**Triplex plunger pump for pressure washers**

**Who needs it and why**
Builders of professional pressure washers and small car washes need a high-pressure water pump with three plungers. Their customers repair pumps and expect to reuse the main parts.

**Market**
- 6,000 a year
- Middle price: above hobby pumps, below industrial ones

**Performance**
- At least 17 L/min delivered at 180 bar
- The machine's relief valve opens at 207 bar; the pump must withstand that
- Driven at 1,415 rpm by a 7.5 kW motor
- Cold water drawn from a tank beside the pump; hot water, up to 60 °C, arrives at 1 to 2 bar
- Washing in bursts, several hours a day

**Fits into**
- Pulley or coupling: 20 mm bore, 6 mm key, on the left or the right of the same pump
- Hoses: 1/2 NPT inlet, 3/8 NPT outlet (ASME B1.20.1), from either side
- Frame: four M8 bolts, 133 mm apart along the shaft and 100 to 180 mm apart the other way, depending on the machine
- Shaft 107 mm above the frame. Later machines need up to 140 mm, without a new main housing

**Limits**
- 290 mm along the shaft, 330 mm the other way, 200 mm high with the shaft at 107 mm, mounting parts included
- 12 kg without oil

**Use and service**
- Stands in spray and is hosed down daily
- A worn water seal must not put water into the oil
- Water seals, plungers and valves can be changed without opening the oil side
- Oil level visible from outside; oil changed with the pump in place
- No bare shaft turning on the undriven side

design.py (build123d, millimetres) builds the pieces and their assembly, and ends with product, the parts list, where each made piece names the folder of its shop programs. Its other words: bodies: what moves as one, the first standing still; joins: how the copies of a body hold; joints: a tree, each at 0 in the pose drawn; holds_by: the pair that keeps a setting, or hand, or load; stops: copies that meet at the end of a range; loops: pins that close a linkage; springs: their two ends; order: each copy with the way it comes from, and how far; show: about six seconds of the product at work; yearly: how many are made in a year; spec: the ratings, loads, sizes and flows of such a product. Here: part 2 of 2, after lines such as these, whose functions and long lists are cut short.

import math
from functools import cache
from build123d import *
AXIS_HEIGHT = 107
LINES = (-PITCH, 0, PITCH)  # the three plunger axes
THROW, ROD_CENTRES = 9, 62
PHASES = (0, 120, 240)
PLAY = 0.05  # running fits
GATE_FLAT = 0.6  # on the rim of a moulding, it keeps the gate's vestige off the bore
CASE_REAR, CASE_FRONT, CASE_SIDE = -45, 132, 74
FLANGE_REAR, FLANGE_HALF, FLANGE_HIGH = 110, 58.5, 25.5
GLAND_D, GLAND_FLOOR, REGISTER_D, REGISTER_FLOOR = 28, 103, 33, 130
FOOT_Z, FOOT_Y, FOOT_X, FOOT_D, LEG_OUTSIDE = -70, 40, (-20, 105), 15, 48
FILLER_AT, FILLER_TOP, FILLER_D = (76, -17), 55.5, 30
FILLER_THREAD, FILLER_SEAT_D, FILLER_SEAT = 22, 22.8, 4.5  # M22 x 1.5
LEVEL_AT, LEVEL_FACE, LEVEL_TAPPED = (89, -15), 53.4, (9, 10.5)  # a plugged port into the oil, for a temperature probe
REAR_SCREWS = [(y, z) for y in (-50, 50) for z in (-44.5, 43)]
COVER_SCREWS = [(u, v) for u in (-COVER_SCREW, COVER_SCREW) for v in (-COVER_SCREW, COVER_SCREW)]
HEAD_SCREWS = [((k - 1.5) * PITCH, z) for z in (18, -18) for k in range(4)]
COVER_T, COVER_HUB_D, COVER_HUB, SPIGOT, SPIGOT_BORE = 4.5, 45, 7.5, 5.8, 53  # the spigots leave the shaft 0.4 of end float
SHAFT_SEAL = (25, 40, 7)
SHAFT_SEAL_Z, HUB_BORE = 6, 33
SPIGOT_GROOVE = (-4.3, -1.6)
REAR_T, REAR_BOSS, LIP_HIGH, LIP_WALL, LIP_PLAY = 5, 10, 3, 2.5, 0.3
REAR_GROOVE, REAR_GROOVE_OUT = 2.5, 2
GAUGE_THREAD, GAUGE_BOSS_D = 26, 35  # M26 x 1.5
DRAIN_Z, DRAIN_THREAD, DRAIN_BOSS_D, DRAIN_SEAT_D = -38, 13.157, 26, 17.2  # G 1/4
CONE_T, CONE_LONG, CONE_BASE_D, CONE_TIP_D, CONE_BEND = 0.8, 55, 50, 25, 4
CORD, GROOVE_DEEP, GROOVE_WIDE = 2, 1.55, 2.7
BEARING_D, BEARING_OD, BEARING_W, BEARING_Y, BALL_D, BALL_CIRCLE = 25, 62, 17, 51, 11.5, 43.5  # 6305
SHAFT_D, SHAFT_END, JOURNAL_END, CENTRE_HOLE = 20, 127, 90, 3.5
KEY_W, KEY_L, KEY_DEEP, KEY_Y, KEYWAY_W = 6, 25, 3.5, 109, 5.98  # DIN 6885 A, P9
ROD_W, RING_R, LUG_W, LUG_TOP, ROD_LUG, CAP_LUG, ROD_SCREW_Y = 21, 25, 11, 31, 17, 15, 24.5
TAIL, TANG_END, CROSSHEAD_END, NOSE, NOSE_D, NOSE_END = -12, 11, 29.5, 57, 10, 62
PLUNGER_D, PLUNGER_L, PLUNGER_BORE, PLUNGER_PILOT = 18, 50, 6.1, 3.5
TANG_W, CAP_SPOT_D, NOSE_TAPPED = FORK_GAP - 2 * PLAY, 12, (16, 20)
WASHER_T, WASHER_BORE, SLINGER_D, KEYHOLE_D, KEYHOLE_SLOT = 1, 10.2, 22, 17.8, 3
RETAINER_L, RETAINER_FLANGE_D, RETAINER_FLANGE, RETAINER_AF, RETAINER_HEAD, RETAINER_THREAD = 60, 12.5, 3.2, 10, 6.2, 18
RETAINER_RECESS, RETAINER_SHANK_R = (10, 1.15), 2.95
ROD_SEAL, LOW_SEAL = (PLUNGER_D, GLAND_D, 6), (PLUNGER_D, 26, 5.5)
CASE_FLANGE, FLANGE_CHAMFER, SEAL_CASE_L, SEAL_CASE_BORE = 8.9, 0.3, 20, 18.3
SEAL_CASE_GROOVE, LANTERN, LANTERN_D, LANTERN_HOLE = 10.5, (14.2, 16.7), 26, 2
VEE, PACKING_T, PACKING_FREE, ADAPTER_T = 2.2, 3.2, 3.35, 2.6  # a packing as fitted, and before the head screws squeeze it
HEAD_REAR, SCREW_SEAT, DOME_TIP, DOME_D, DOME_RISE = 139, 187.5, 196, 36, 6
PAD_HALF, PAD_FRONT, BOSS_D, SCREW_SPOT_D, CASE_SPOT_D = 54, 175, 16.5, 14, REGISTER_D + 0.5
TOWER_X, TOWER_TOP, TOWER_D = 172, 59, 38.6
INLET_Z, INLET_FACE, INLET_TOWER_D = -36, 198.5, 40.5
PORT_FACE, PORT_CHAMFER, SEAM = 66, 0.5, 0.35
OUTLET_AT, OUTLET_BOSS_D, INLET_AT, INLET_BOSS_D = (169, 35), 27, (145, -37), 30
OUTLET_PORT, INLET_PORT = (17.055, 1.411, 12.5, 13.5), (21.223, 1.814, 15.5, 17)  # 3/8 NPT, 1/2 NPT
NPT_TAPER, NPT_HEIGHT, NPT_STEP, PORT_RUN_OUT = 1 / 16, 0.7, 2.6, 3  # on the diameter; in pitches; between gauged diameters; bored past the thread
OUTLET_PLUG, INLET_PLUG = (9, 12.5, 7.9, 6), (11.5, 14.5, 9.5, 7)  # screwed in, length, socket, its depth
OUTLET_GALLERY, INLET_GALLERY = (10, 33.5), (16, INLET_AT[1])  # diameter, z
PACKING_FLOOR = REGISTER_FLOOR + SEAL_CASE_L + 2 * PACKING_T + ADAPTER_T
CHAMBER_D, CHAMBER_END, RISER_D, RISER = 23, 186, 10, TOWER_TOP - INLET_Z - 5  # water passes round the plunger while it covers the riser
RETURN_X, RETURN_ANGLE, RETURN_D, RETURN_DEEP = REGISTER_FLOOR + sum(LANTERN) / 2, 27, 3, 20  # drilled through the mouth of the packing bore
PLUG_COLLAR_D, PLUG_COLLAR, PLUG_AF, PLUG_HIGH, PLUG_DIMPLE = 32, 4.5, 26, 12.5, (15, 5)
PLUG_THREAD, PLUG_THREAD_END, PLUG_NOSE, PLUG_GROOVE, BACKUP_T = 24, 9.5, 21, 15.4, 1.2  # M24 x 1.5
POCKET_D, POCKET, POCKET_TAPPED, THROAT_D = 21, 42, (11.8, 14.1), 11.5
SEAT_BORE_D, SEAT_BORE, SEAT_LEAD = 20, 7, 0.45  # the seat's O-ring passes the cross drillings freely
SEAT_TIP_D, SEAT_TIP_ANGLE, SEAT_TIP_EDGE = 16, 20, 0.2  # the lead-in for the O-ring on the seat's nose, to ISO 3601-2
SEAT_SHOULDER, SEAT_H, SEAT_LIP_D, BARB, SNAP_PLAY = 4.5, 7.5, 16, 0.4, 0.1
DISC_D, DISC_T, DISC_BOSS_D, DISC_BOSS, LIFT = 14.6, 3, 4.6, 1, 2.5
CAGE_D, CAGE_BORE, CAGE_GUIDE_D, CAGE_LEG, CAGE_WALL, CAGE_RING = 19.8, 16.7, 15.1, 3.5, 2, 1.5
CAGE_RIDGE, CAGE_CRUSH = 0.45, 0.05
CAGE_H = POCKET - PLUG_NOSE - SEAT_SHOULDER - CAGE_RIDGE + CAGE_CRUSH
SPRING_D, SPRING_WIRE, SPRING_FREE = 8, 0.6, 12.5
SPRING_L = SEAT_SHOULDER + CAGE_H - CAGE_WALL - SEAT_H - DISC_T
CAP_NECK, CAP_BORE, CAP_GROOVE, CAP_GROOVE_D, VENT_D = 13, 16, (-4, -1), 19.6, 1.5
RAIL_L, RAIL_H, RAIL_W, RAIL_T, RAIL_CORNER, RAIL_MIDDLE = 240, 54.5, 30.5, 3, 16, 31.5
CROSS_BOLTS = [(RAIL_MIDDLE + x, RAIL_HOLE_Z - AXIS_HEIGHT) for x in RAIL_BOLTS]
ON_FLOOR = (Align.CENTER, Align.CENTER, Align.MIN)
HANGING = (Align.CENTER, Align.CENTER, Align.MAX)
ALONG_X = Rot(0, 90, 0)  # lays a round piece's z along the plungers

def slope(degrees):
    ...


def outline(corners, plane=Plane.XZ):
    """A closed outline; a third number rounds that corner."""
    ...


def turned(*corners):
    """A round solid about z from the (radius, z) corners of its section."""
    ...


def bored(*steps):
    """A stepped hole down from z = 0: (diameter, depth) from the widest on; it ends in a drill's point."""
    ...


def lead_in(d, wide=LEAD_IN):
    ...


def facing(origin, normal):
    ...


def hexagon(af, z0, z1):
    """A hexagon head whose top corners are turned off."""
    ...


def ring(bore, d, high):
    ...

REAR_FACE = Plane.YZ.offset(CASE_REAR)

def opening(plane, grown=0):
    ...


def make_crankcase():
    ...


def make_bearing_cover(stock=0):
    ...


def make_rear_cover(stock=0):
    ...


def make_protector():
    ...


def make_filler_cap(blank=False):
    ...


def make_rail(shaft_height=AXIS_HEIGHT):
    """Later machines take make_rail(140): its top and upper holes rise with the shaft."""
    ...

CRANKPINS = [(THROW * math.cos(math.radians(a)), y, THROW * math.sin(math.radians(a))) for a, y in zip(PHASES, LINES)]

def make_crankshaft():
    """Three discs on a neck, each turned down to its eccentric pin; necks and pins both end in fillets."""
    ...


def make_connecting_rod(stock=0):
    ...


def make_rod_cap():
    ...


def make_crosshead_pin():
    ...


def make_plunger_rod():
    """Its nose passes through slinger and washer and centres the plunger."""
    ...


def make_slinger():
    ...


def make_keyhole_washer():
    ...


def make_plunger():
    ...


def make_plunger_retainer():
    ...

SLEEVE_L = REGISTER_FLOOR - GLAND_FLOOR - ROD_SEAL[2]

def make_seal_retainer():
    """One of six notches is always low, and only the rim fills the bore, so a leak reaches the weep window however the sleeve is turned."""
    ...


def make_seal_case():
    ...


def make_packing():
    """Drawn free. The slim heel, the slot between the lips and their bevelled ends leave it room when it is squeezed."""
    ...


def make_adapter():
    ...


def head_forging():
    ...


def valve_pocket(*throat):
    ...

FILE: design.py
def npt(d, depth):
    """The radius of a taper thread so far in from where its diameter is d."""
    return (d - NPT_TAPER * depth) / 2

def pipe_port(d, pitch, deep, drill):
    minor, end = d - 2 * NPT_HEIGHT * pitch, deep + PORT_RUN_OUT
    return turned((0, 0), (d / 2 + PORT_CHAMFER, 0), (npt(d, PORT_CHAMFER), -PORT_CHAMFER), (npt(d, deep), -deep), (npt(minor, deep), -deep),
                  (npt(minor, end), -end), (drill / 2, -end), (0, -end - drill / 2 * slope(20)))


PORTS = [(OUTLET_AT, OUTLET_PORT, OUTLET_GALLERY), (INLET_AT, INLET_PORT, INLET_GALLERY)]
INLET_POCKETS = [Pos(INLET_FACE, y, INLET_Z) * ALONG_X for y in LINES]
OUTLET_POCKETS = [Pos(TOWER_X, y, TOWER_TOP) for y in LINES]
RETURNS = [facing((RETURN_X, y, -GLAND_D / 2), (-slope(RETURN_ANGLE), 0, 1)) for y in LINES]


@cache
def make_head():
    with BuildPart() as head:
        add(head_forging())
        with Locations((INLET_FACE, 0, TOWER_TOP)):  # faced all round
            Box(100, 2 * PORT_FACE, 150, align=(Align.MAX, Align.CENTER, Align.MAX), mode=Mode.INTERSECT)
        with Locations((CASE_FRONT, 0, 0)):
            Box(5, 2 * PORT_FACE, 2 * FLANGE_HIGH + 3, align=(Align.MAX, Align.CENTER, Align.CENTER), mode=Mode.SUBTRACT)
        with Locations([facing((HEAD_REAR - 2, y, 0), (-1, 0, 0)) for y in LINES]):
            add(bored((CASE_SPOT_D, 2), (GLAND_D, PACKING_FLOOR - HEAD_REAR + 2), (CHAMBER_D, CHAMBER_END - HEAD_REAR + 2)) + Pos(0, 0, -2) * lead_in(GLAND_D), mode=Mode.SUBTRACT)
        with Locations([facing((INLET_FACE, y, z), (1, 0, 0)) for y, z in HEAD_SCREWS]):
            add(bored((SCREW_SPOT_D, INLET_FACE - SCREW_SEAT), (9, 70)), mode=Mode.SUBTRACT)
        with Locations(INLET_POCKETS):
            add(valve_pocket((THROAT_D, INLET_FACE - INLET_AT[0])), mode=Mode.SUBTRACT)
        with Locations(OUTLET_POCKETS):
            add(valve_pocket((RISER_D, RISER)), mode=Mode.SUBTRACT)
        for (x, z), port, (d, gallery_z) in PORTS:
            with Locations([facing((x, s * PORT_FACE, z), (0, s, 0)) for s in (-1, 1)]):
                add(pipe_port(*port), mode=Mode.SUBTRACT)
            with Locations(Location((x, 0, gallery_z), (90, 0, 0))):
                Hole(d / 2)
        with Locations([place * Pos(0, 0, 2) for place in RETURNS]):
            add(bored((RETURN_D, RETURN_DEEP + 2)), mode=Mode.SUBTRACT)
    return head.part


# ---------------------------------------------------------------- valves
PLUG_R, PLUG_GROOVE_R, PLUG_RELIEF = (POCKET_D - 2 * PLAY) / 2, POCKET_D / 2 - GROOVE_DEEP, (21.8, 2.5)


def make_valve_plug():
    r, (relief_d, relief), g0, g1 = PLUG_THREAD / 2, PLUG_RELIEF, -PLUG_GROOVE, -PLUG_GROOVE - BACKUP_T - GROOVE_WIDE
    with BuildPart() as plug:
        add(turned((0, -PLUG_NOSE), (PLUG_R - 0.5, -PLUG_NOSE), (PLUG_R, 0.5 - PLUG_NOSE), (PLUG_R, g1), (PLUG_GROOVE_R, g1), (PLUG_GROOVE_R, g0), (PLUG_R, g0),
                   (PLUG_R, -PLUG_THREAD_END), (r - 1, -PLUG_THREAD_END), (r, 1 - PLUG_THREAD_END), (r, -relief), (relief_d / 2, -relief), (relief_d / 2, 0),
                   (PLUG_COLLAR_D / 2, 0), (PLUG_COLLAR_D / 2, PLUG_COLLAR), (0, PLUG_COLLAR)))
        add(hexagon(PLUG_AF, PLUG_COLLAR, PLUG_HIGH))
        d, deep = PLUG_DIMPLE
        add(turned((0, PLUG_HIGH), (d / 2 + 1, PLUG_HIGH), (d / 2, PLUG_HIGH - 1), (d / 2, PLUG_HIGH - deep), (0, PLUG_HIGH - deep - d / 2 * slope(20))), mode=Mode.SUBTRACT)
    return plug.part


SEAT_R, SEAT_NOSE_R, SEAT_NECK_R = (SEAT_BORE_D - 2 * PLAY) / 2, SEAT_BORE_D / 2 - GROOVE_DEEP, SEAT_LIP_D / 2 - BARB - SNAP_PLAY
SEAT_LIP_Z, SEAT_RAMP_Z = SEAT_SHOULDER + CAGE_RING + SNAP_PLAY, SEAT_H - (BARB + SNAP_PLAY) / slope(30)
SEAT_TIP_L = (SEAT_NOSE_R - SEAT_TIP_D / 2) / slope(SEAT_TIP_ANGLE)
SEAT_NOSE = [(THROAT_D / 2, 0), (SEAT_TIP_D / 2, 0, SEAT_TIP_EDGE), (SEAT_NOSE_R, SEAT_TIP_L, SEAT_TIP_EDGE), (SEAT_NOSE_R, GROOVE_WIDE)]


def make_valve_seat():
    """Its O-ring slides up the tapered tip of the nose and seals in the bore; the cage snaps over the lip."""
    lip = SEAT_LIP_D / 2
    return turned(*SEAT_NOSE, (SEAT_R, GROOVE_WIDE), (SEAT_R, SEAT_SHOULDER), (SEAT_NECK_R, SEAT_SHOULDER),
                  (SEAT_NECK_R, SEAT_LIP_Z), (lip, SEAT_LIP_Z), (lip, SEAT_RAMP_Z), (SEAT_NECK_R, SEAT_H), (THROAT_D / 2, SEAT_H))


def make_valve_disc():
    """The embossed middle centres the spring; the other side is lapped."""
    with BuildPart() as disc:
        Cylinder(DISC_D / 2, DISC_T, align=ON_FLOOR)
        for z, mode in ((DISC_T, Mode.ADD), (0, Mode.SUBTRACT)):
            with Locations((0, 0, z)):
                Cone(DISC_BOSS_D / 2 + DISC_BOSS, DISC_BOSS_D / 2, DISC_BOSS, align=ON_FLOOR, mode=mode)
    return disc.part


def make_valve_spring():
    return ring(SPRING_D - 2 * SPRING_WIRE, SPRING_D, SPRING_L)


CAGE_ROOF_R = CAGE_GUIDE_D / 2 - 0.1


def cage_room():
    """The inside of the cage, round the post that guides the spring and stops the disc. Its two flats leave the barbs, each under a window."""
    seat = SEAT_H - SEAT_SHOULDER
    stop, roof = seat + DISC_T + DISC_BOSS + LIFT, CAGE_H - CAGE_WALL
    with BuildPart() as room:
        add(turned((0, 0), (CAGE_BORE / 2, 0), (CAGE_BORE / 2 - 0.05, seat - 0.6), (CAGE_GUIDE_D / 2, seat + 0.3), (CAGE_ROOF_R, roof), (3, roof), (2.8, stop), (0, stop)))
        Box(SEAT_LIP_D - 2 * BARB, CAGE_D, CAGE_H, align=ON_FLOOR, mode=Mode.INTERSECT)
    return room.part


def make_valve_cage():
    """The ring springs oval as it goes over the seat's lip. The plug crushes a narrow ridge, which takes up the tolerances and clamps the valve."""
    with BuildPart() as cage:
        with BuildSketch():
            Rectangle(POCKET_D, CAGE_LEG, rotation=45)
            Rectangle(POCKET_D, CAGE_LEG, rotation=-45)
        extrude(amount=CAGE_H, taper=1)
        add(turned((0, 0), (CAGE_D / 2 - 0.05, 0), (CAGE_ROOF_R + 1.9, CAGE_H, 1.5), (0, CAGE_H)), mode=Mode.INTERSECT)
        Cone(CAGE_D / 2, CAGE_D / 2 - 0.03, CAGE_RING, align=ON_FLOOR)
        add(turned((0, CAGE_H - CAGE_WALL), (CAGE_ROOF_R, CAGE_H - CAGE_WALL), (CAGE_ROOF_R - 0.05, CAGE_H), (0, CAGE_H)))
        Cylinder(SPRING_D / 2, CAGE_H, align=ON_FLOOR)
        add(turned((3.3, CAGE_H), (4.7, CAGE_H), (4.5, CAGE_H + CAGE_RIDGE), (3.5, CAGE_H + CAGE_RIDGE)))
        add(cage_room(), mode=Mode.SUBTRACT)
        with Locations((0, 0, CAGE_H)):
            Cone(1.3, 1.5, 5, align=HANGING, mode=Mode.SUBTRACT)
        split(bisect_by=Plane.YZ.offset(CAGE_D / 2 - GATE_FLAT), keep=Keep.BOTTOM)  # behind a barb, where the ring is thickest
    return cage.part


# ---------------------------------------------------------------- bought parts
def make_o_ring(bore, cord=CORD):
    with BuildPart() as o_ring:
        Torus((bore + cord) / 2, cord / 2)
    return o_ring.part


def make_rear_o_ring():
    path = opening(Plane.XY, REAR_GROOVE_OUT).wire()
    with BuildPart() as o_ring:
        with BuildSketch(Plane(path @ 0, z_dir=path % 0)):
            Circle(CORD / 2)
        sweep(path=path)
    return o_ring.part


def make_lip_seal(d, outside, wide):
    """Heel on z = 0, open side and lip toward +z."""
    r, h = d / 2, (outside - d) / 2
    return turned(*[(r + a * h, b * wide) for a, b in ((0.2, 0), (1, 0), (1, 1), (0.75, 1), (0.7, 0.35), (0.4, 0.35), (0.4, 0.95), (0.2, 0.95), (-0.05, 0.72), (0.2, 0.3))])


def make_bearing_inner():
    r = BEARING_D / 2
    with BuildPart() as inner:
        add(turned((r, 0, 1.1), (18.25, 0), (18.25, BEARING_W), (r, BEARING_W, 1.1)))
        with Locations((0, 0, BEARING_W / 2)):
            Torus(BALL_CIRCLE / 2, BALL_D / 2 + PLAY, mode=Mode.SUBTRACT)
    return inner.part


def make_bearing_outer():
    """With the cage and the balls, which run in the inner ring's groove."""
    with BuildPart() as outer:
        add(turned((18.3, 0.5), (25, 0.5), (25, 0), (BEARING_OD / 2, 0), (BEARING_OD / 2, BEARING_W), (25, BEARING_W), (25, BEARING_W - 0.5), (18.3, BEARING_W - 0.5)))
        with Locations((0, 0, BEARING_W / 2)):
            Torus(BALL_CIRCLE / 2, BALL_D / 2)
    return outer.part


def shank(d, length):
    return turned((0, 0), (d / 2, 0), (d / 2, 0.6 - length), (d / 2 - 0.6, -length), (0, -length))


def socket(af, top, deep):
    with BuildPart() as key:
        with BuildSketch(Plane.XY.offset(top)):
            RegularPolygon(af / 2, 6, major_radius=False)
        extrude(amount=-deep)
    return key.part

def make_socket_screw(d, length, head_d, key):
    with BuildPart() as screw:
        add([shank(d, length), turned((0, 0), (head_d / 2, 0), (head_d / 2, 0.9 * d), (head_d / 2 - 0.1 * d, d), (0, d))])
        add(socket(key, d, 0.55 * d), mode=Mode.SUBTRACT)
    return screw.part


def make_hex_bolt(d, length, af, head):
    with BuildPart() as bolt:
        add([shank(d, length), hexagon(af, 0, head)])
    return bolt.part


def make_sems_screw(d, length, af, head):
    """A cross-recessed hexagon screw with its captive flat and spring washers; z = 0 under the flat washer."""
    flat, spring = 0.2 * d, 0.45 * d
    with BuildPart() as screw:
        add([shank(d, length), hexagon(af, spring, spring + head)])
        add(turned((0, 0), (d, 0), (d, flat), (0.7 * d, flat), (0.7 * d, flat + 0.3), (0.9 * d, flat + 0.3), (0.9 * d, spring), (0, spring)))
        with Locations([Location((0, 0, spring + head), (0, 0, a)) for a in (0, 90)]):
            add(extrude(outline([(-0.45 * d, 0), (0, -0.45 * d), (0.45 * d, 0)]), 0.07 * d, both=True, mode=Mode.PRIVATE), mode=Mode.SUBTRACT)
    return screw.part


def make_nut():
    with BuildPart() as nut:
        add(hexagon(13, 0, 6.8))
        Hole(4)
    return nut.part


def make_split_ring(bore, d, high):
    with BuildPart() as split_ring:
        add(ring(bore, d, high))
        with Locations(Location((d / 2, 0, high / 2), (30, 0, 0))):
            Box(d / 2, 0.4, 4 * high, mode=Mode.SUBTRACT)
    return split_ring.part


def make_key():
    with BuildPart() as key:
        with BuildSketch():
            SlotOverall(KEY_L, KEY_W)
        extrude(amount=KEY_W)
    return key.part

def collared(d, length, relief_d, collar_d):
    return turned((0, -length), (d / 2 - 0.7, -length), (d / 2, 0.7 - length), (d / 2, -2), (relief_d / 2, -2), (relief_d / 2, 0), (collar_d / 2, 0), (collar_d / 2, 2.5), (collar_d / 2 - 0.5, 3), (0, 3))


def make_level_plug():
    with BuildPart() as plug:
        add(collared(8, 8, 6.4, 12))
        add(socket(4, 3, 4), mode=Mode.SUBTRACT)
    return plug.part


def make_drain_plug():
    with BuildPart() as plug:
        add([collared(DRAIN_THREAD, 10, 11, 20), hexagon(17, 3, 8)])
    return plug.part


def make_pipe_plug(d, inside, length, key, deep):
    """Made up tight; z = 0 at the port's mouth."""
    out = length - inside
    with BuildPart() as plug:
        add(turned((0, -inside), (npt(d, inside) - 1, -inside), (npt(d, inside - 1), 1 - inside), (npt(d, -out), out), (0, out)))
        add(socket(key, out, deep), mode=Mode.SUBTRACT)
    return plug.part


def make_sight_glass():
    with BuildPart() as glass:
        add([collared(GAUGE_THREAD, 10, GAUGE_THREAD - 0.5, 33), hexagon(27, 3, 7)])
        add(turned((0, -10), (9, -10), (9, 4), (0, 4)), mode=Mode.SUBTRACT)
    return glass.part


# ---------------------------------------------------------------- places
PUMP = Location((0, 0, AXIS_HEIGHT), (0, 0, -90))
AHEAD, ACROSS, UP = [0, -1, 0], [1, 0, 0], [0, 0, 1]
SIDES = [PUMP * Rot(90, 0, 0), PUMP * Rot(-90, 0, 0)]  # z runs out along the shaft: near side, far side
CROSSHEADS = [x + math.sqrt(ROD_CENTRES**2 - z**2) for x, y, z in CRANKPINS]
BIG_ENDS = [PUMP * Pos(x, y, z) * Rot(90, 0, -math.degrees(math.asin(z / ROD_CENTRES))) for x, y, z in CRANKPINS]
PLUNGERS = [PUMP * Pos(x, y, 0) * ALONG_X for x, y in zip(CROSSHEADS, LINES)]
GLANDS = [PUMP * Pos(0, y, 0) * ALONG_X for y in LINES]
POCKETS = [PUMP * place for place in INLET_POCKETS + OUTLET_POCKETS]
REAR = PUMP * REAR_FACE.location
FLIP = Rot(180, 0, 0)
PLUNGER_Z = NOSE + 2 * WASHER_T
PACKING_Z = REGISTER_FLOOR + SEAL_CASE_L
GASKET_T = 1.25  # 1.5 before it is squeezed
ROD_WASHER_T = 1.6
ROD_SCREWS = [end * Location((-CAP_LUG, s * ROD_SCREW_Y, 0), (0, -90, 0)) for end in BIG_ENDS for s in (-1, 1)]


def along(places, z, piece, turn=Location()):
    return [place * Pos(0, 0, z) * turn * piece for place in places]


if __name__ == "__main__":
    cover_screw, rear_screw = make_sems_screw(8, 16.4, 13, 5.3), make_sems_screw(6, 15.3, 10, 4)
    head_screw, rod_screw, rail_bolt = make_socket_screw(8, 70, 13, 6), make_socket_screw(6, 30, 10, 5), make_hex_bolt(8, 120, 13, 5.3)
    rail, packing, nut = make_rail(), make_packing(), make_nut()
    lock_washer, rod_washer = make_split_ring(8.1, 14.8, 2), make_split_ring(6.1, 9.9, ROD_WASHER_T)
    assembly = Compound(children=[
        PUMP * make_crankcase(),  # Crankcase-1
        PUMP * make_head(),  # Head-1
        *[PUMP * Pos(SCREW_SEAT, y, z) * ALONG_X * head_screw for y, z in HEAD_SCREWS],  # Head screw
        *[PUMP * Location((RAIL_MIDDLE, s * LEG_OUTSIDE, -AXIS_HEIGHT), (0, 0, 90 - s * 90)) * rail for s in (-1, 1)],  # Rail
        *[SIDES[0] * Pos(x, z, LEG_OUTSIDE + RAIL_T) * rail_bolt for x, z in CROSS_BOLTS],  # Rail bolt
        *[SIDES[1] * Pos(x, -z, LEG_OUTSIDE + RAIL_T) * lock_washer for x, z in CROSS_BOLTS],  # Lock washer
        *[SIDES[1] * Pos(x, -z, LEG_OUTSIDE + RAIL_T + 2) * nut for x, z in CROSS_BOLTS],  # Rail nut
        PUMP * make_crankshaft(),  # Crankshaft-1
        PUMP * Location((0, KEY_Y, SHAFT_D / 2 - KEY_DEEP), (0, 0, 90)) * make_key(),  # Key-1
        *along(SIDES, BEARING_Y, make_bearing_inner()),  # Bearing inner ring
        *along(SIDES, BEARING_Y, make_bearing_outer()),  # Bearing outer ring
        *along(SIDES, CASE_SIDE, make_bearing_cover()),  # Bearing cover
        *along(SIDES, CASE_SIDE + sum(SPIGOT_GROOVE) / 2, make_o_ring(58.5)),  # Cover O-ring
        *along(SIDES, CASE_SIDE + SHAFT_SEAL_Z, make_lip_seal(*SHAFT_SEAL), FLIP),  # Shaft seal
        SIDES[0] * Location((0, 0, CASE_SIDE + COVER_T), (0, 0, -45)) * make_protector(),  # Shaft protector-1
        *[side * Pos(u, v, CASE_SIDE + COVER_T + CONE_T * (side is SIDES[0] and u != v)) * cover_screw for side in SIDES for u, v in COVER_SCREWS],  # Cover screw
        REAR * make_rear_cover(),  # Rear cover-1
        REAR * Pos(0, 0, -GROOVE_DEEP / 2) * make_rear_o_ring(),  # Rear O-ring-1
        *[REAR * Pos(y, z, -REAR_T) * FLIP * rear_screw for y, z in REAR_SCREWS],  # Rear screw
        REAR * Pos(0, 0, -REAR_BOSS - GASKET_T) * FLIP * make_sight_glass(),  # Sight glass-1
        REAR * Pos(0, 0, -REAR_BOSS) * FLIP * ring(GAUGE_THREAD, 32, 1.5),  # Gauge gasket-1
        REAR * Pos(0, DRAIN_Z, -REAR_BOSS) * FLIP * make_drain_plug(),  # Drain plug-1
        REAR * Pos(0, DRAIN_Z, GROOVE_DEEP / 2 - REAR_BOSS) * make_o_ring(13),  # Drain O-ring-1
        SIDES[0] * Pos(*LEVEL_AT, LEVEL_FACE + 1) * make_level_plug(),  # Level plug-1
        SIDES[0] * Pos(*LEVEL_AT, LEVEL_FACE) * ring(8.2, 12, 1),  # Level plug ring-1
        PUMP * Pos(*FILLER_AT, FILLER_TOP) * make_filler_cap(),  # Filler cap-1
        PUMP * Pos(*FILLER_AT, FILLER_TOP + sum(CAP_GROOVE) / 2) * make_o_ring(19),  # Filler O-ring-1
        *along(BIG_ENDS, 0, make_connecting_rod()),  # Connecting rod
        *along(BIG_ENDS, 0, make_rod_cap(), Rot(0, 0, 180)),  # Rod cap
        *along(ROD_SCREWS, 0, rod_washer),  # Rod lock washer
        *along(ROD_SCREWS, ROD_WASHER_T, rod_screw),  # Rod screw
        *along(PLUNGERS, 0, make_crosshead_pin(), Rot(-90, 0, 0)),  # Crosshead pin
        *along(PLUNGERS, 0, make_plunger_rod()),  # Plunger rod
        *along(PLUNGERS, NOSE, make_slinger()),  # Slinger
        *along(PLUNGERS, NOSE + WASHER_T, make_keyhole_washer()),  # Keyhole washer
        *along(PLUNGERS, PLUNGER_Z, make_plunger()),  # Plunger
        *along(PLUNGERS, PLUNGER_Z + PLUNGER_L, make_plunger_retainer()),  # Plunger retainer
        *along(PLUNGERS, PLUNGER_Z + PLUNGER_L + RETAINER_RECESS[1] / 2, make_o_ring(5.5, 1.5)),  # Retainer O-ring
        *along(GLANDS, GLAND_FLOOR + ROD_SEAL[2], make_lip_seal(*ROD_SEAL), FLIP),  # Rod oil seal
        *along(GLANDS, REGISTER_FLOOR - SLEEVE_L, make_seal_retainer()),  # Seal retainer
        *along(GLANDS, REGISTER_FLOOR, make_lip_seal(*LOW_SEAL)),  # Low-pressure seal
        *along(GLANDS, REGISTER_FLOOR, make_seal_case()),  # Seal case
        *along(GLANDS, REGISTER_FLOOR + SEAL_CASE_GROOVE + GROOVE_WIDE / 2, make_o_ring(24.5)),  # Seal case O-ring
        *along(GLANDS, PACKING_Z, packing),  # V-packing
        *along(GLANDS, PACKING_Z + PACKING_T, packing),  # V-packing
        *along(GLANDS, PACKING_Z + 2 * PACKING_T, make_adapter()),  # Male adapter
        *along(POCKETS, GROOVE_WIDE / 2 - POCKET, make_o_ring(16.5)),  # Seat O-ring
        *along(POCKETS, -POCKET, make_valve_seat()),  # Valve seat
        *along(POCKETS, SEAT_H - POCKET, make_valve_disc()),  # Valve disc
        *along(POCKETS, SEAT_H + DISC_T - POCKET, make_valve_spring()),  # Valve spring
        *along(POCKETS, SEAT_SHOULDER - POCKET, make_valve_cage()),  # Valve cage
        *along(POCKETS, 0, make_valve_plug()),  # Valve plug
        *along(POCKETS, -PLUG_GROOVE - BACKUP_T, make_split_ring(2 * PLUG_GROOVE_R, POCKET_D, BACKUP_T)),  # Back-up ring
        *along(POCKETS, -PLUG_GROOVE - BACKUP_T - GROOVE_WIDE / 2, make_o_ring(17.5)),  # Plug O-ring
        SIDES[1] * Pos(INLET_AT[0], -INLET_AT[1], PORT_FACE) * make_pipe_plug(INLET_PORT[0], *INLET_PLUG),  # Inlet plug-1
        SIDES[1] * Pos(OUTLET_AT[0], -OUTLET_AT[1], PORT_FACE) * make_pipe_plug(OUTLET_PORT[0], *OUTLET_PLUG),  # Discharge plug-1
    ])


def at(x, y, z):
    return list((PUMP * Pos(x, y, z)).position)


def on(place, z):
    return list((place * Pos(0, 0, z)).position)


def copies(name, count):
    return [f"{name}-{k + 1}" for k in range(count)]


def pair(name, k):
    return copies(name, 2 * k)[-2:]


def made(folder, material, finish, **more):
    return {"folder": folder, "material": material, "finish": finish, **more}


def bought(name, material, finish, grams, **more):
    return {"bought": name, "material": material, "finish": finish, "grams": grams, **more}


def thread(d, pitch, z0, z1, male=True, at=(0, 0)):
    return [{"male": male, "d": d, "pitch": pitch, "from": [*at, z0], "to": [*at, z1]}]


def thread_in(places, d, pitch, z0, z1):
    return [{"male": False, "d": d, "pitch": pitch, "from": on(p, z0), "to": on(p, z1)} for p in places]


def pipe_thread(port, plug):
    """The screwed-in part of a taper thread, as short lengths of falling diameter."""
    d, pitch, deep, _ = port
    step = deep / math.ceil(deep / NPT_STEP)
    return [{**thread(round(2 * npt(d, k * step), 2), pitch, (1 - k) * step, -k * step)[0], "taper": "1:16"} for k in range(1, int(plug[0] / step) + 1)]


def o_ring(size):
    return {"bought": f"ORING {size}", "material": "rubber NBR", "finish": "black rubber"}


def put(names, way, travel, **more):
    return {"put": names, "from": way, "travel": travel, **more}


PAINT, RUBBER = "#8a8d92 paint", "black rubber"
BACK, NEAR, DOWN = [0, 1, 0], [-1, 0, 0], [0, 0, -1]
TRIO, SIX = (1, 2, 3), range(1, 7)
VALVES = [f"{kind} valve {k}" for kind in ("inlet", "discharge") for k in TRIO]
VALVE_WAYS = [AHEAD] * 3 + [UP] * 3
DRIVES = [f"{name}-{k}" for k in TRIO for name in ("Connecting rod", "Crosshead pin", "Plunger rod")]
OVERTRAVEL = ROD_CENTRES + 2 * THROW  # where the crosshead pins stand while the crankshaft goes in


def valve_state(angle):
    """At this crank angle a plunger that withdraws lifts its inlet disc, one that advances its discharge disc."""
    draws = [math.sin(math.radians(angle - phase)) > 0 for phase in PHASES]
    return dict(zip(VALVES, [LIFT * d for d in draws] + [LIFT * (not d) for d in draws]))


product = {
    "name": "Triplex plunger pump",
    "yearly": 6000,
    "pieces": {
        "Crankcase": made("crankcase", "aluminium A380", PAINT, threads=thread_in([Pos(*FILLER_AT, FILLER_TOP)], FILLER_THREAD, 1.5, -FILLER_SEAT, -16)),
        "Head": made("head", "brass CW617N", "nickel", threads=thread_in(INLET_POCKETS + OUTLET_POCKETS, PLUG_THREAD, 1.5, 0, -POCKET_TAPPED[0])),
        "Bearing cover": made("bearing_cover", "aluminium A380", PAINT),
        "Rear cover": made("rear_cover", "aluminium A380", PAINT),
        "Shaft protector": made("shaft_protector", "steel DC01", "chrome"),
        "Filler cap": made("filler_cap", "PA6", "#55565a plastic", threads=thread(FILLER_THREAD, 1.5, CAP_GROOVE[0], -CAP_NECK)),
        "Rail": made("rail", "mild steel S235", "zinc steel"),
        "Crankshaft": made("crankshaft", "alloy steel 42CrMo4", "ground steel"),  # the forge delivers it quenched and tempered
        "Connecting rod": made("connecting_rod", "aluminium A380", "aluminium"),
        "Rod cap": made("rod_cap", "aluminium A380", "aluminium"),
        "Crosshead pin": made("crosshead_pin", "alloy steel 42CrMo4", "ground steel"),
        "Plunger rod": made("plunger_rod", "brass C360", "nickel", threads=thread(6, 1, NOSE_END, NOSE_END - NOSE_TAPPED[0], male=False)),
        "Slinger": made("slinger", "stainless steel 304", "stainless steel"),
        "Keyhole washer": made("keyhole_washer", "stainless steel 304", "stainless steel"),
        "Plunger retainer": made("plunger_retainer", "stainless steel 316", "stainless steel", threads=thread(6, 1, RETAINER_THREAD - RETAINER_L, -RETAINER_L)),
        "Seal retainer": made("seal_retainer", "acetal (POM)", "white plastic"),
        "Seal case": made("seal_case", "brass C360", "brass"),
        "Male adapter": made("male_adapter", "PA6", "black plastic"),
        "Valve seat": made("valve_seat", "stainless steel 304", "stainless steel"),
        "Valve disc": made("valve_disc", "stainless steel 304", "stainless steel"),
        "Valve spring": made("valve_spring", "stainless steel 304", "stainless steel"),
        "Valve cage": made("valve_cage", "acetal (POM)", "white plastic"),
        "Valve plug": made("valve_plug", "brass C360", "nickel", threads=thread(PLUG_THREAD, 1.5, -PLUG_RELIEF[1], -PLUG_THREAD_END)),
        "Plunger": bought("ground alumina ceramic pump plunger 18 x 50, bore 6.1, pilot 10", "alumina ceramic", "white ceramic", 42),
        "V-packing": bought("V-packing ring 18 x 28, fabric-reinforced nbr, 400 bar", "rubber NBR", RUBBER, 1.5),
        "Bearing inner ring": bought("deep groove ball bearing 6305 C3, 25 x 62 x 17", "bearing steel 100Cr6", "ground steel", 70),
        "Bearing outer ring": bought("deep groove ball bearing 6305 C3, 25 x 62 x 17", "bearing steel 100Cr6", "ground steel", 160),
        "Shaft seal": bought("rotary shaft seal 25 x 40 x 7, type A, nbr", "rubber NBR", RUBBER, 12),
        "Rod oil seal": bought("lip seal 18 x 28 x 6, nbr", "rubber NBR", RUBBER, 5),
        "Low-pressure seal": bought("lip seal 18 x 26 x 5.5, nbr, stainless spring", "rubber NBR", RUBBER, 3),
        "Cover O-ring": o_ring("58.5x2"),
        "Drain O-ring": o_ring("13x2"),
        "Filler O-ring": o_ring("19x2"),
        "Retainer O-ring": bought("O-ring 5.5 x 1.5, nbr, 90 Shore A", "rubber NBR", RUBBER, 0.05),  # hard, since it bridges the play round the stud at full pressure
        "Seal case O-ring": o_ring("24.5x2"),
        "Seat O-ring": o_ring("16.5x2"),
        "Plug O-ring": o_ring("17.5x2"),
        "Rear O-ring": bought("O-ring 115 x 2, nbr", "rubber NBR", RUBBER, 1.5),
        "Back-up ring": bought("split back-up ring 17.9 x 21 x 1.2", "acetal (POM)", "white plastic", 0.2, flexible=True),
        "Gauge gasket": bought("flat gasket 26 x 32 x 1.5, nbr", "rubber NBR", RUBBER, 0.5),
        "Sight glass": bought("oil sight glass M26 x 1.5", "PC", "clear", 8, threads=thread(GAUGE_THREAD, 1.5, -2, -10)),
        "Drain plug": bought("hexagon screw plug G1/4", "mild steel S235", "chrome", 26, threads=thread(DRAIN_THREAD, 1.337, -2, -10)),
        "Level plug": bought("screw plug DIN908 M8x1, steel, hexagon socket 4", "mild steel S235", "zinc steel", 5, threads=thread(8, 1, -2, -8)),
        "Level plug ring": bought("flat sealing ring DIN 7603 8 x 12 x 1, aluminium", "aluminium", "aluminium", 0.2),
        "Inlet plug": bought("hexagon socket taper pipe plug 1/2 NPT", "brass", "brass", 35, threads=pipe_thread(INLET_PORT, INLET_PLUG)),
        "Discharge plug": bought("hexagon socket taper pipe plug 3/8 NPT", "stainless steel 316", "stainless steel", 18, threads=pipe_thread(OUTLET_PORT, OUTLET_PLUG)),
        "Cover screw": bought("cross-recessed hexagon screw with captive washers M8 x 20", "steel 8.8", "chrome", 16, threads=thread(8, 1.25, 0, -16.4)),
        "Rear screw": bought("cross-recessed hexagon screw with captive washers M6 x 18", "steel 8.8", "chrome", 8, threads=thread(6, 1, 0, -15.3)),
        "Head screw": {"bought": "ISO4762 M8x70", "finish": "chrome"},
        "Rod screw": {"bought": "ISO4762 M6x30"},
        "Rail bolt": {"bought": "ISO4017 M8x120", "finish": "zinc steel"},
        "Rail nut": {"bought": "ISO4032 M8", "finish": "zinc steel"},
        "Lock washer": bought("spring lock washer M8, DIN 127 B, 8.1 x 14.8 x 2", "spring steel", "zinc steel", 1.6),
        "Rod lock washer": bought("spring lock washer M6, DIN 7980, square section, 6.1 x 9.9 x 1.6", "spring steel", "blackened steel", 0.6),
        "Key": bought("parallel key DIN6885 A 6 x 6 x 25, steel C45", "steel C45", "bright steel", 6.7),
    },
    "bodies": {
        "frame": ["Crankcase-1"],
        "crank": ["Crankshaft-1", "Key-1", *copies("Bearing inner ring", 2)],
        **{f"rod {k}": [f"Connecting rod-{k}", f"Rod cap-{k}", *pair("Rod lock washer", k), *pair("Rod screw", k)] for k in TRIO},
        **{f"plunger {k}": [f"{name}-{k}" for name in ("Plunger rod", "Crosshead pin", "Slinger", "Keyhole washer", "Plunger", "Plunger retainer", "Retainer O-ring")] for k in TRIO},
        **{valve: [f"Valve disc-{k}"] for k, valve in zip(SIX, VALVES)},
    },
    "joins": [
        ["Key-1", "Crankshaft-1", "press"],
        *[[f"Bearing inner ring-{k}", "Crankshaft-1", "press"] for k in (1, 2)],
        *[[f"Shaft seal-{k}", f"Bearing cover-{k}", "press"] for k in (1, 2)],
        *[[f"Crosshead pin-{k}", f"Plunger rod-{k}", "press"] for k in TRIO],
        *[[f"Rod oil seal-{k}", "Crankcase-1", "press"] for k in TRIO],
        *[[f"Low-pressure seal-{k}", f"Seal case-{k}", "press"] for k in TRIO],
        *[[f"Valve cage-{k}", f"Valve seat-{k}", "snap"] for k in SIX],
    ],

    "joints": [
        {"name": "crank", "type": "hinge", "on": "frame", "moves": "crank", "at": at(0, 0, 0), "axis": ACROSS},  # its top turns toward the head
        *[{"name": f"big end {k}", "type": "hinge", "on": "crank", "moves": f"rod {k}", "at": at(*pin), "axis": NEAR} for k, pin in zip(TRIO, CRANKPINS)],
        *[{"name": f"plunger {k}", "type": "slide", "on": "frame", "moves": f"plunger {k}", "at": on(place, CROSSHEAD_END - 10), "axis": AHEAD,
           "range": [ROD_CENTRES - THROW - x, ROD_CENTRES + THROW - x]} for k, place, x in zip(TRIO, PLUNGERS, CROSSHEADS)],
        *[{"name": valve, "type": "slide", "on": "frame", "moves": valve, "at": on(place, SEAT_H - POCKET), "axis": way, "range": [0, LIFT], "holds_by": "load"}
          for valve, place, way in zip(VALVES, POCKETS, VALVE_WAYS)],
    ],
    "loops": [{"between": [f"rod {k}", f"plunger {k}"], "at": on(place, 0), "axis": NEAR} for k, place in zip(TRIO, PLUNGERS)],
    "stops": [{"joint": valve, "at": end, "between": [f"Valve disc-{k}", f"{piece}-{k}"]} for k, valve in zip(SIX, VALVES) for end, piece in ((0, "Valve seat"), (LIFT, "Valve cage"))],
    "springs": [{"copy": f"Valve spring-{k}", "from": [valve, on(place, SEAT_H + DISC_T - POCKET)], "to": ["frame", on(place, SEAT_H + DISC_T + SPRING_L - POCKET)]}
                for k, valve, place in zip(SIX, VALVES, POCKETS)],

    "order": [
        {"put": ["Crankcase-1"]},
        *[step for k in TRIO for step in (
            {"group": f"drive {k}", "steps": [{"put": [f"Plunger rod-{k}"]}, put([f"Connecting rod-{k}"], BACK, 30), put([f"Crosshead pin-{k}"], NEAR, 25)]},
            put([f"@drive {k}"], BACK, 190))],
        put(["Crankshaft-1"], NEAR, 210, path=[[0, 1.5, 0], [-210, 0, 0]], aside={name: [0, CROSSHEADS[int(name[-1]) - 1] - OVERTRAVEL, 0] for name in DRIVES}),
        put(["Bearing inner ring-1", "Bearing outer ring-1"], NEAR, 80),
        put(["Bearing inner ring-2", "Bearing outer ring-2"], ACROSS, 80),
        *[put(names, [0, ROD_CENTRES, z], 31, path=[[0, 31, 31 * z / math.sqrt(ROD_CENTRES**2 - z**2)], [0, 45, 0]]) for k, (x, y, z) in zip(TRIO, CRANKPINS)
          for names in ([f"Rod cap-{k}"], pair("Rod lock washer", k), pair("Rod screw", k))],
        *[step for k, way, back in ((1, NEAR, ACROSS), (2, ACROSS, NEAR)) for step in (
            {"group": f"cover {k}", "steps": [{"put": [f"Bearing cover-{k}"]}, put([f"Shaft seal-{k}"], back, 15), put([f"Cover O-ring-{k}"], back, 10)]},
            put([f"@cover {k}"], way, 65))],
        put(["Shaft protector-1"], NEAR, 55),
        put(copies("Cover screw", 8)[:4], NEAR, 60),
        put(copies("Cover screw", 8)[4:], ACROSS, 60),
        {"group": "rear", "steps": [{"put": ["Rear cover-1"]}, put(["Rear O-ring-1"], AHEAD, 10), put(["Gauge gasket-1", "Drain O-ring-1"], BACK, 10), put(["Sight glass-1", "Drain plug-1"], BACK, 15)]},
        put(["@rear"], BACK, 20),
        put(copies("Rear screw", 4), BACK, 25),
        *[put(copies(name, 3), AHEAD, 90) for name in ("Rod oil seal", "Slinger", "Keyhole washer", "Plunger", "Retainer O-ring", "Plunger retainer", "Seal retainer")],
        {"group": "head", "steps": [
            {"put": ["Head-1"]},
            put(copies("Male adapter", 3), BACK, 35), put(copies("V-packing", 6)[3:], BACK, 35), put(copies("V-packing", 3), BACK, 35),
            *[step for k in TRIO for step in (
                {"group": f"seal case {k}", "steps": [{"put": [f"Seal case-{k}"]}, put([f"Low-pressure seal-{k}"], BACK, 10), put([f"Seal case O-ring-{k}"], AHEAD, 12)]},
                put([f"@seal case {k}"], BACK, 25))],
            *[step for k, way in zip(SIX, VALVE_WAYS) for step in (
                {"group": f"valve {k}", "steps": [{"put": [f"Valve cage-{k}"]}, *[put([f"{name}-{k}"], [-c for c in way], 18) for name in ("Valve spring", "Valve disc", "Valve seat", "Seat O-ring")]]},
                put([f"@valve {k}"], way, 45),
                {"group": f"plug {k}", "steps": [{"put": [f"Valve plug-{k}"]}, *[put([f"{name}-{k}"], [-c for c in way], 10) for name in ("Back-up ring", "Plug O-ring")]]},
                put([f"@plug {k}"], way, 25))],
            put(["Inlet plug-1", "Discharge plug-1"], ACROSS, 15)]},
        put(["@head"], AHEAD, 70),
        put(copies("Head screw", 8), AHEAD, 100),
        put(["Level plug ring-1"], NEAR, 40), put(["Level plug-1"], NEAR, 40),
        {"group": "cap", "steps": [{"put": ["Filler cap-1"]}, put(["Filler O-ring-1"], DOWN, 15)]},
        put(["@cap"], UP, 20),
        put(["Rail-1"], NEAR, 90), put(["Rail-2"], ACROSS, 90),
        put(copies("Rail bolt", 2), NEAR, 130), put(copies("Lock washer", 2), ACROSS, 25), put(copies("Rail nut", 2), ACROSS, 25),
        put(["Key-1"], UP, 10),
    ],
    "show": [{"move": {"crank": angle, **valve_state(angle - 30)}, "seconds": 0.33, "steady": True} for angle in range(60, 1081, 60)],
    "spec": {
        "size": [260, 300, 181],
        "grams": 10600,
        "mates": [["Head-1", "1/2 NPT"], ["Head-1", "3/8 NPT"], ["Crankcase-1", "M8"]],
        "work": [{"drive": "crank", "by": "motor", "out": "plunger 1", "travel": 2 * THROW, "newtons": 5300, "rated": 52000}],
        "loads": [{"in": "Head-1", "bar": 207}, {"joint": "crank", "newton_metres": 52}],  # the inlet gallery bears only the feed pressure
        "flows": [{"of": "water", "bar": 207, "in": at(INLET_AT[0], 2 - PORT_FACE, INLET_AT[1]), "out": at(OUTLET_AT[0], 2 - PORT_FACE, OUTLET_AT[1]),
                   "open": dict.fromkeys(VALVES, LIFT), "shut": dict.fromkeys(VALVES, 0)}],
    },
}
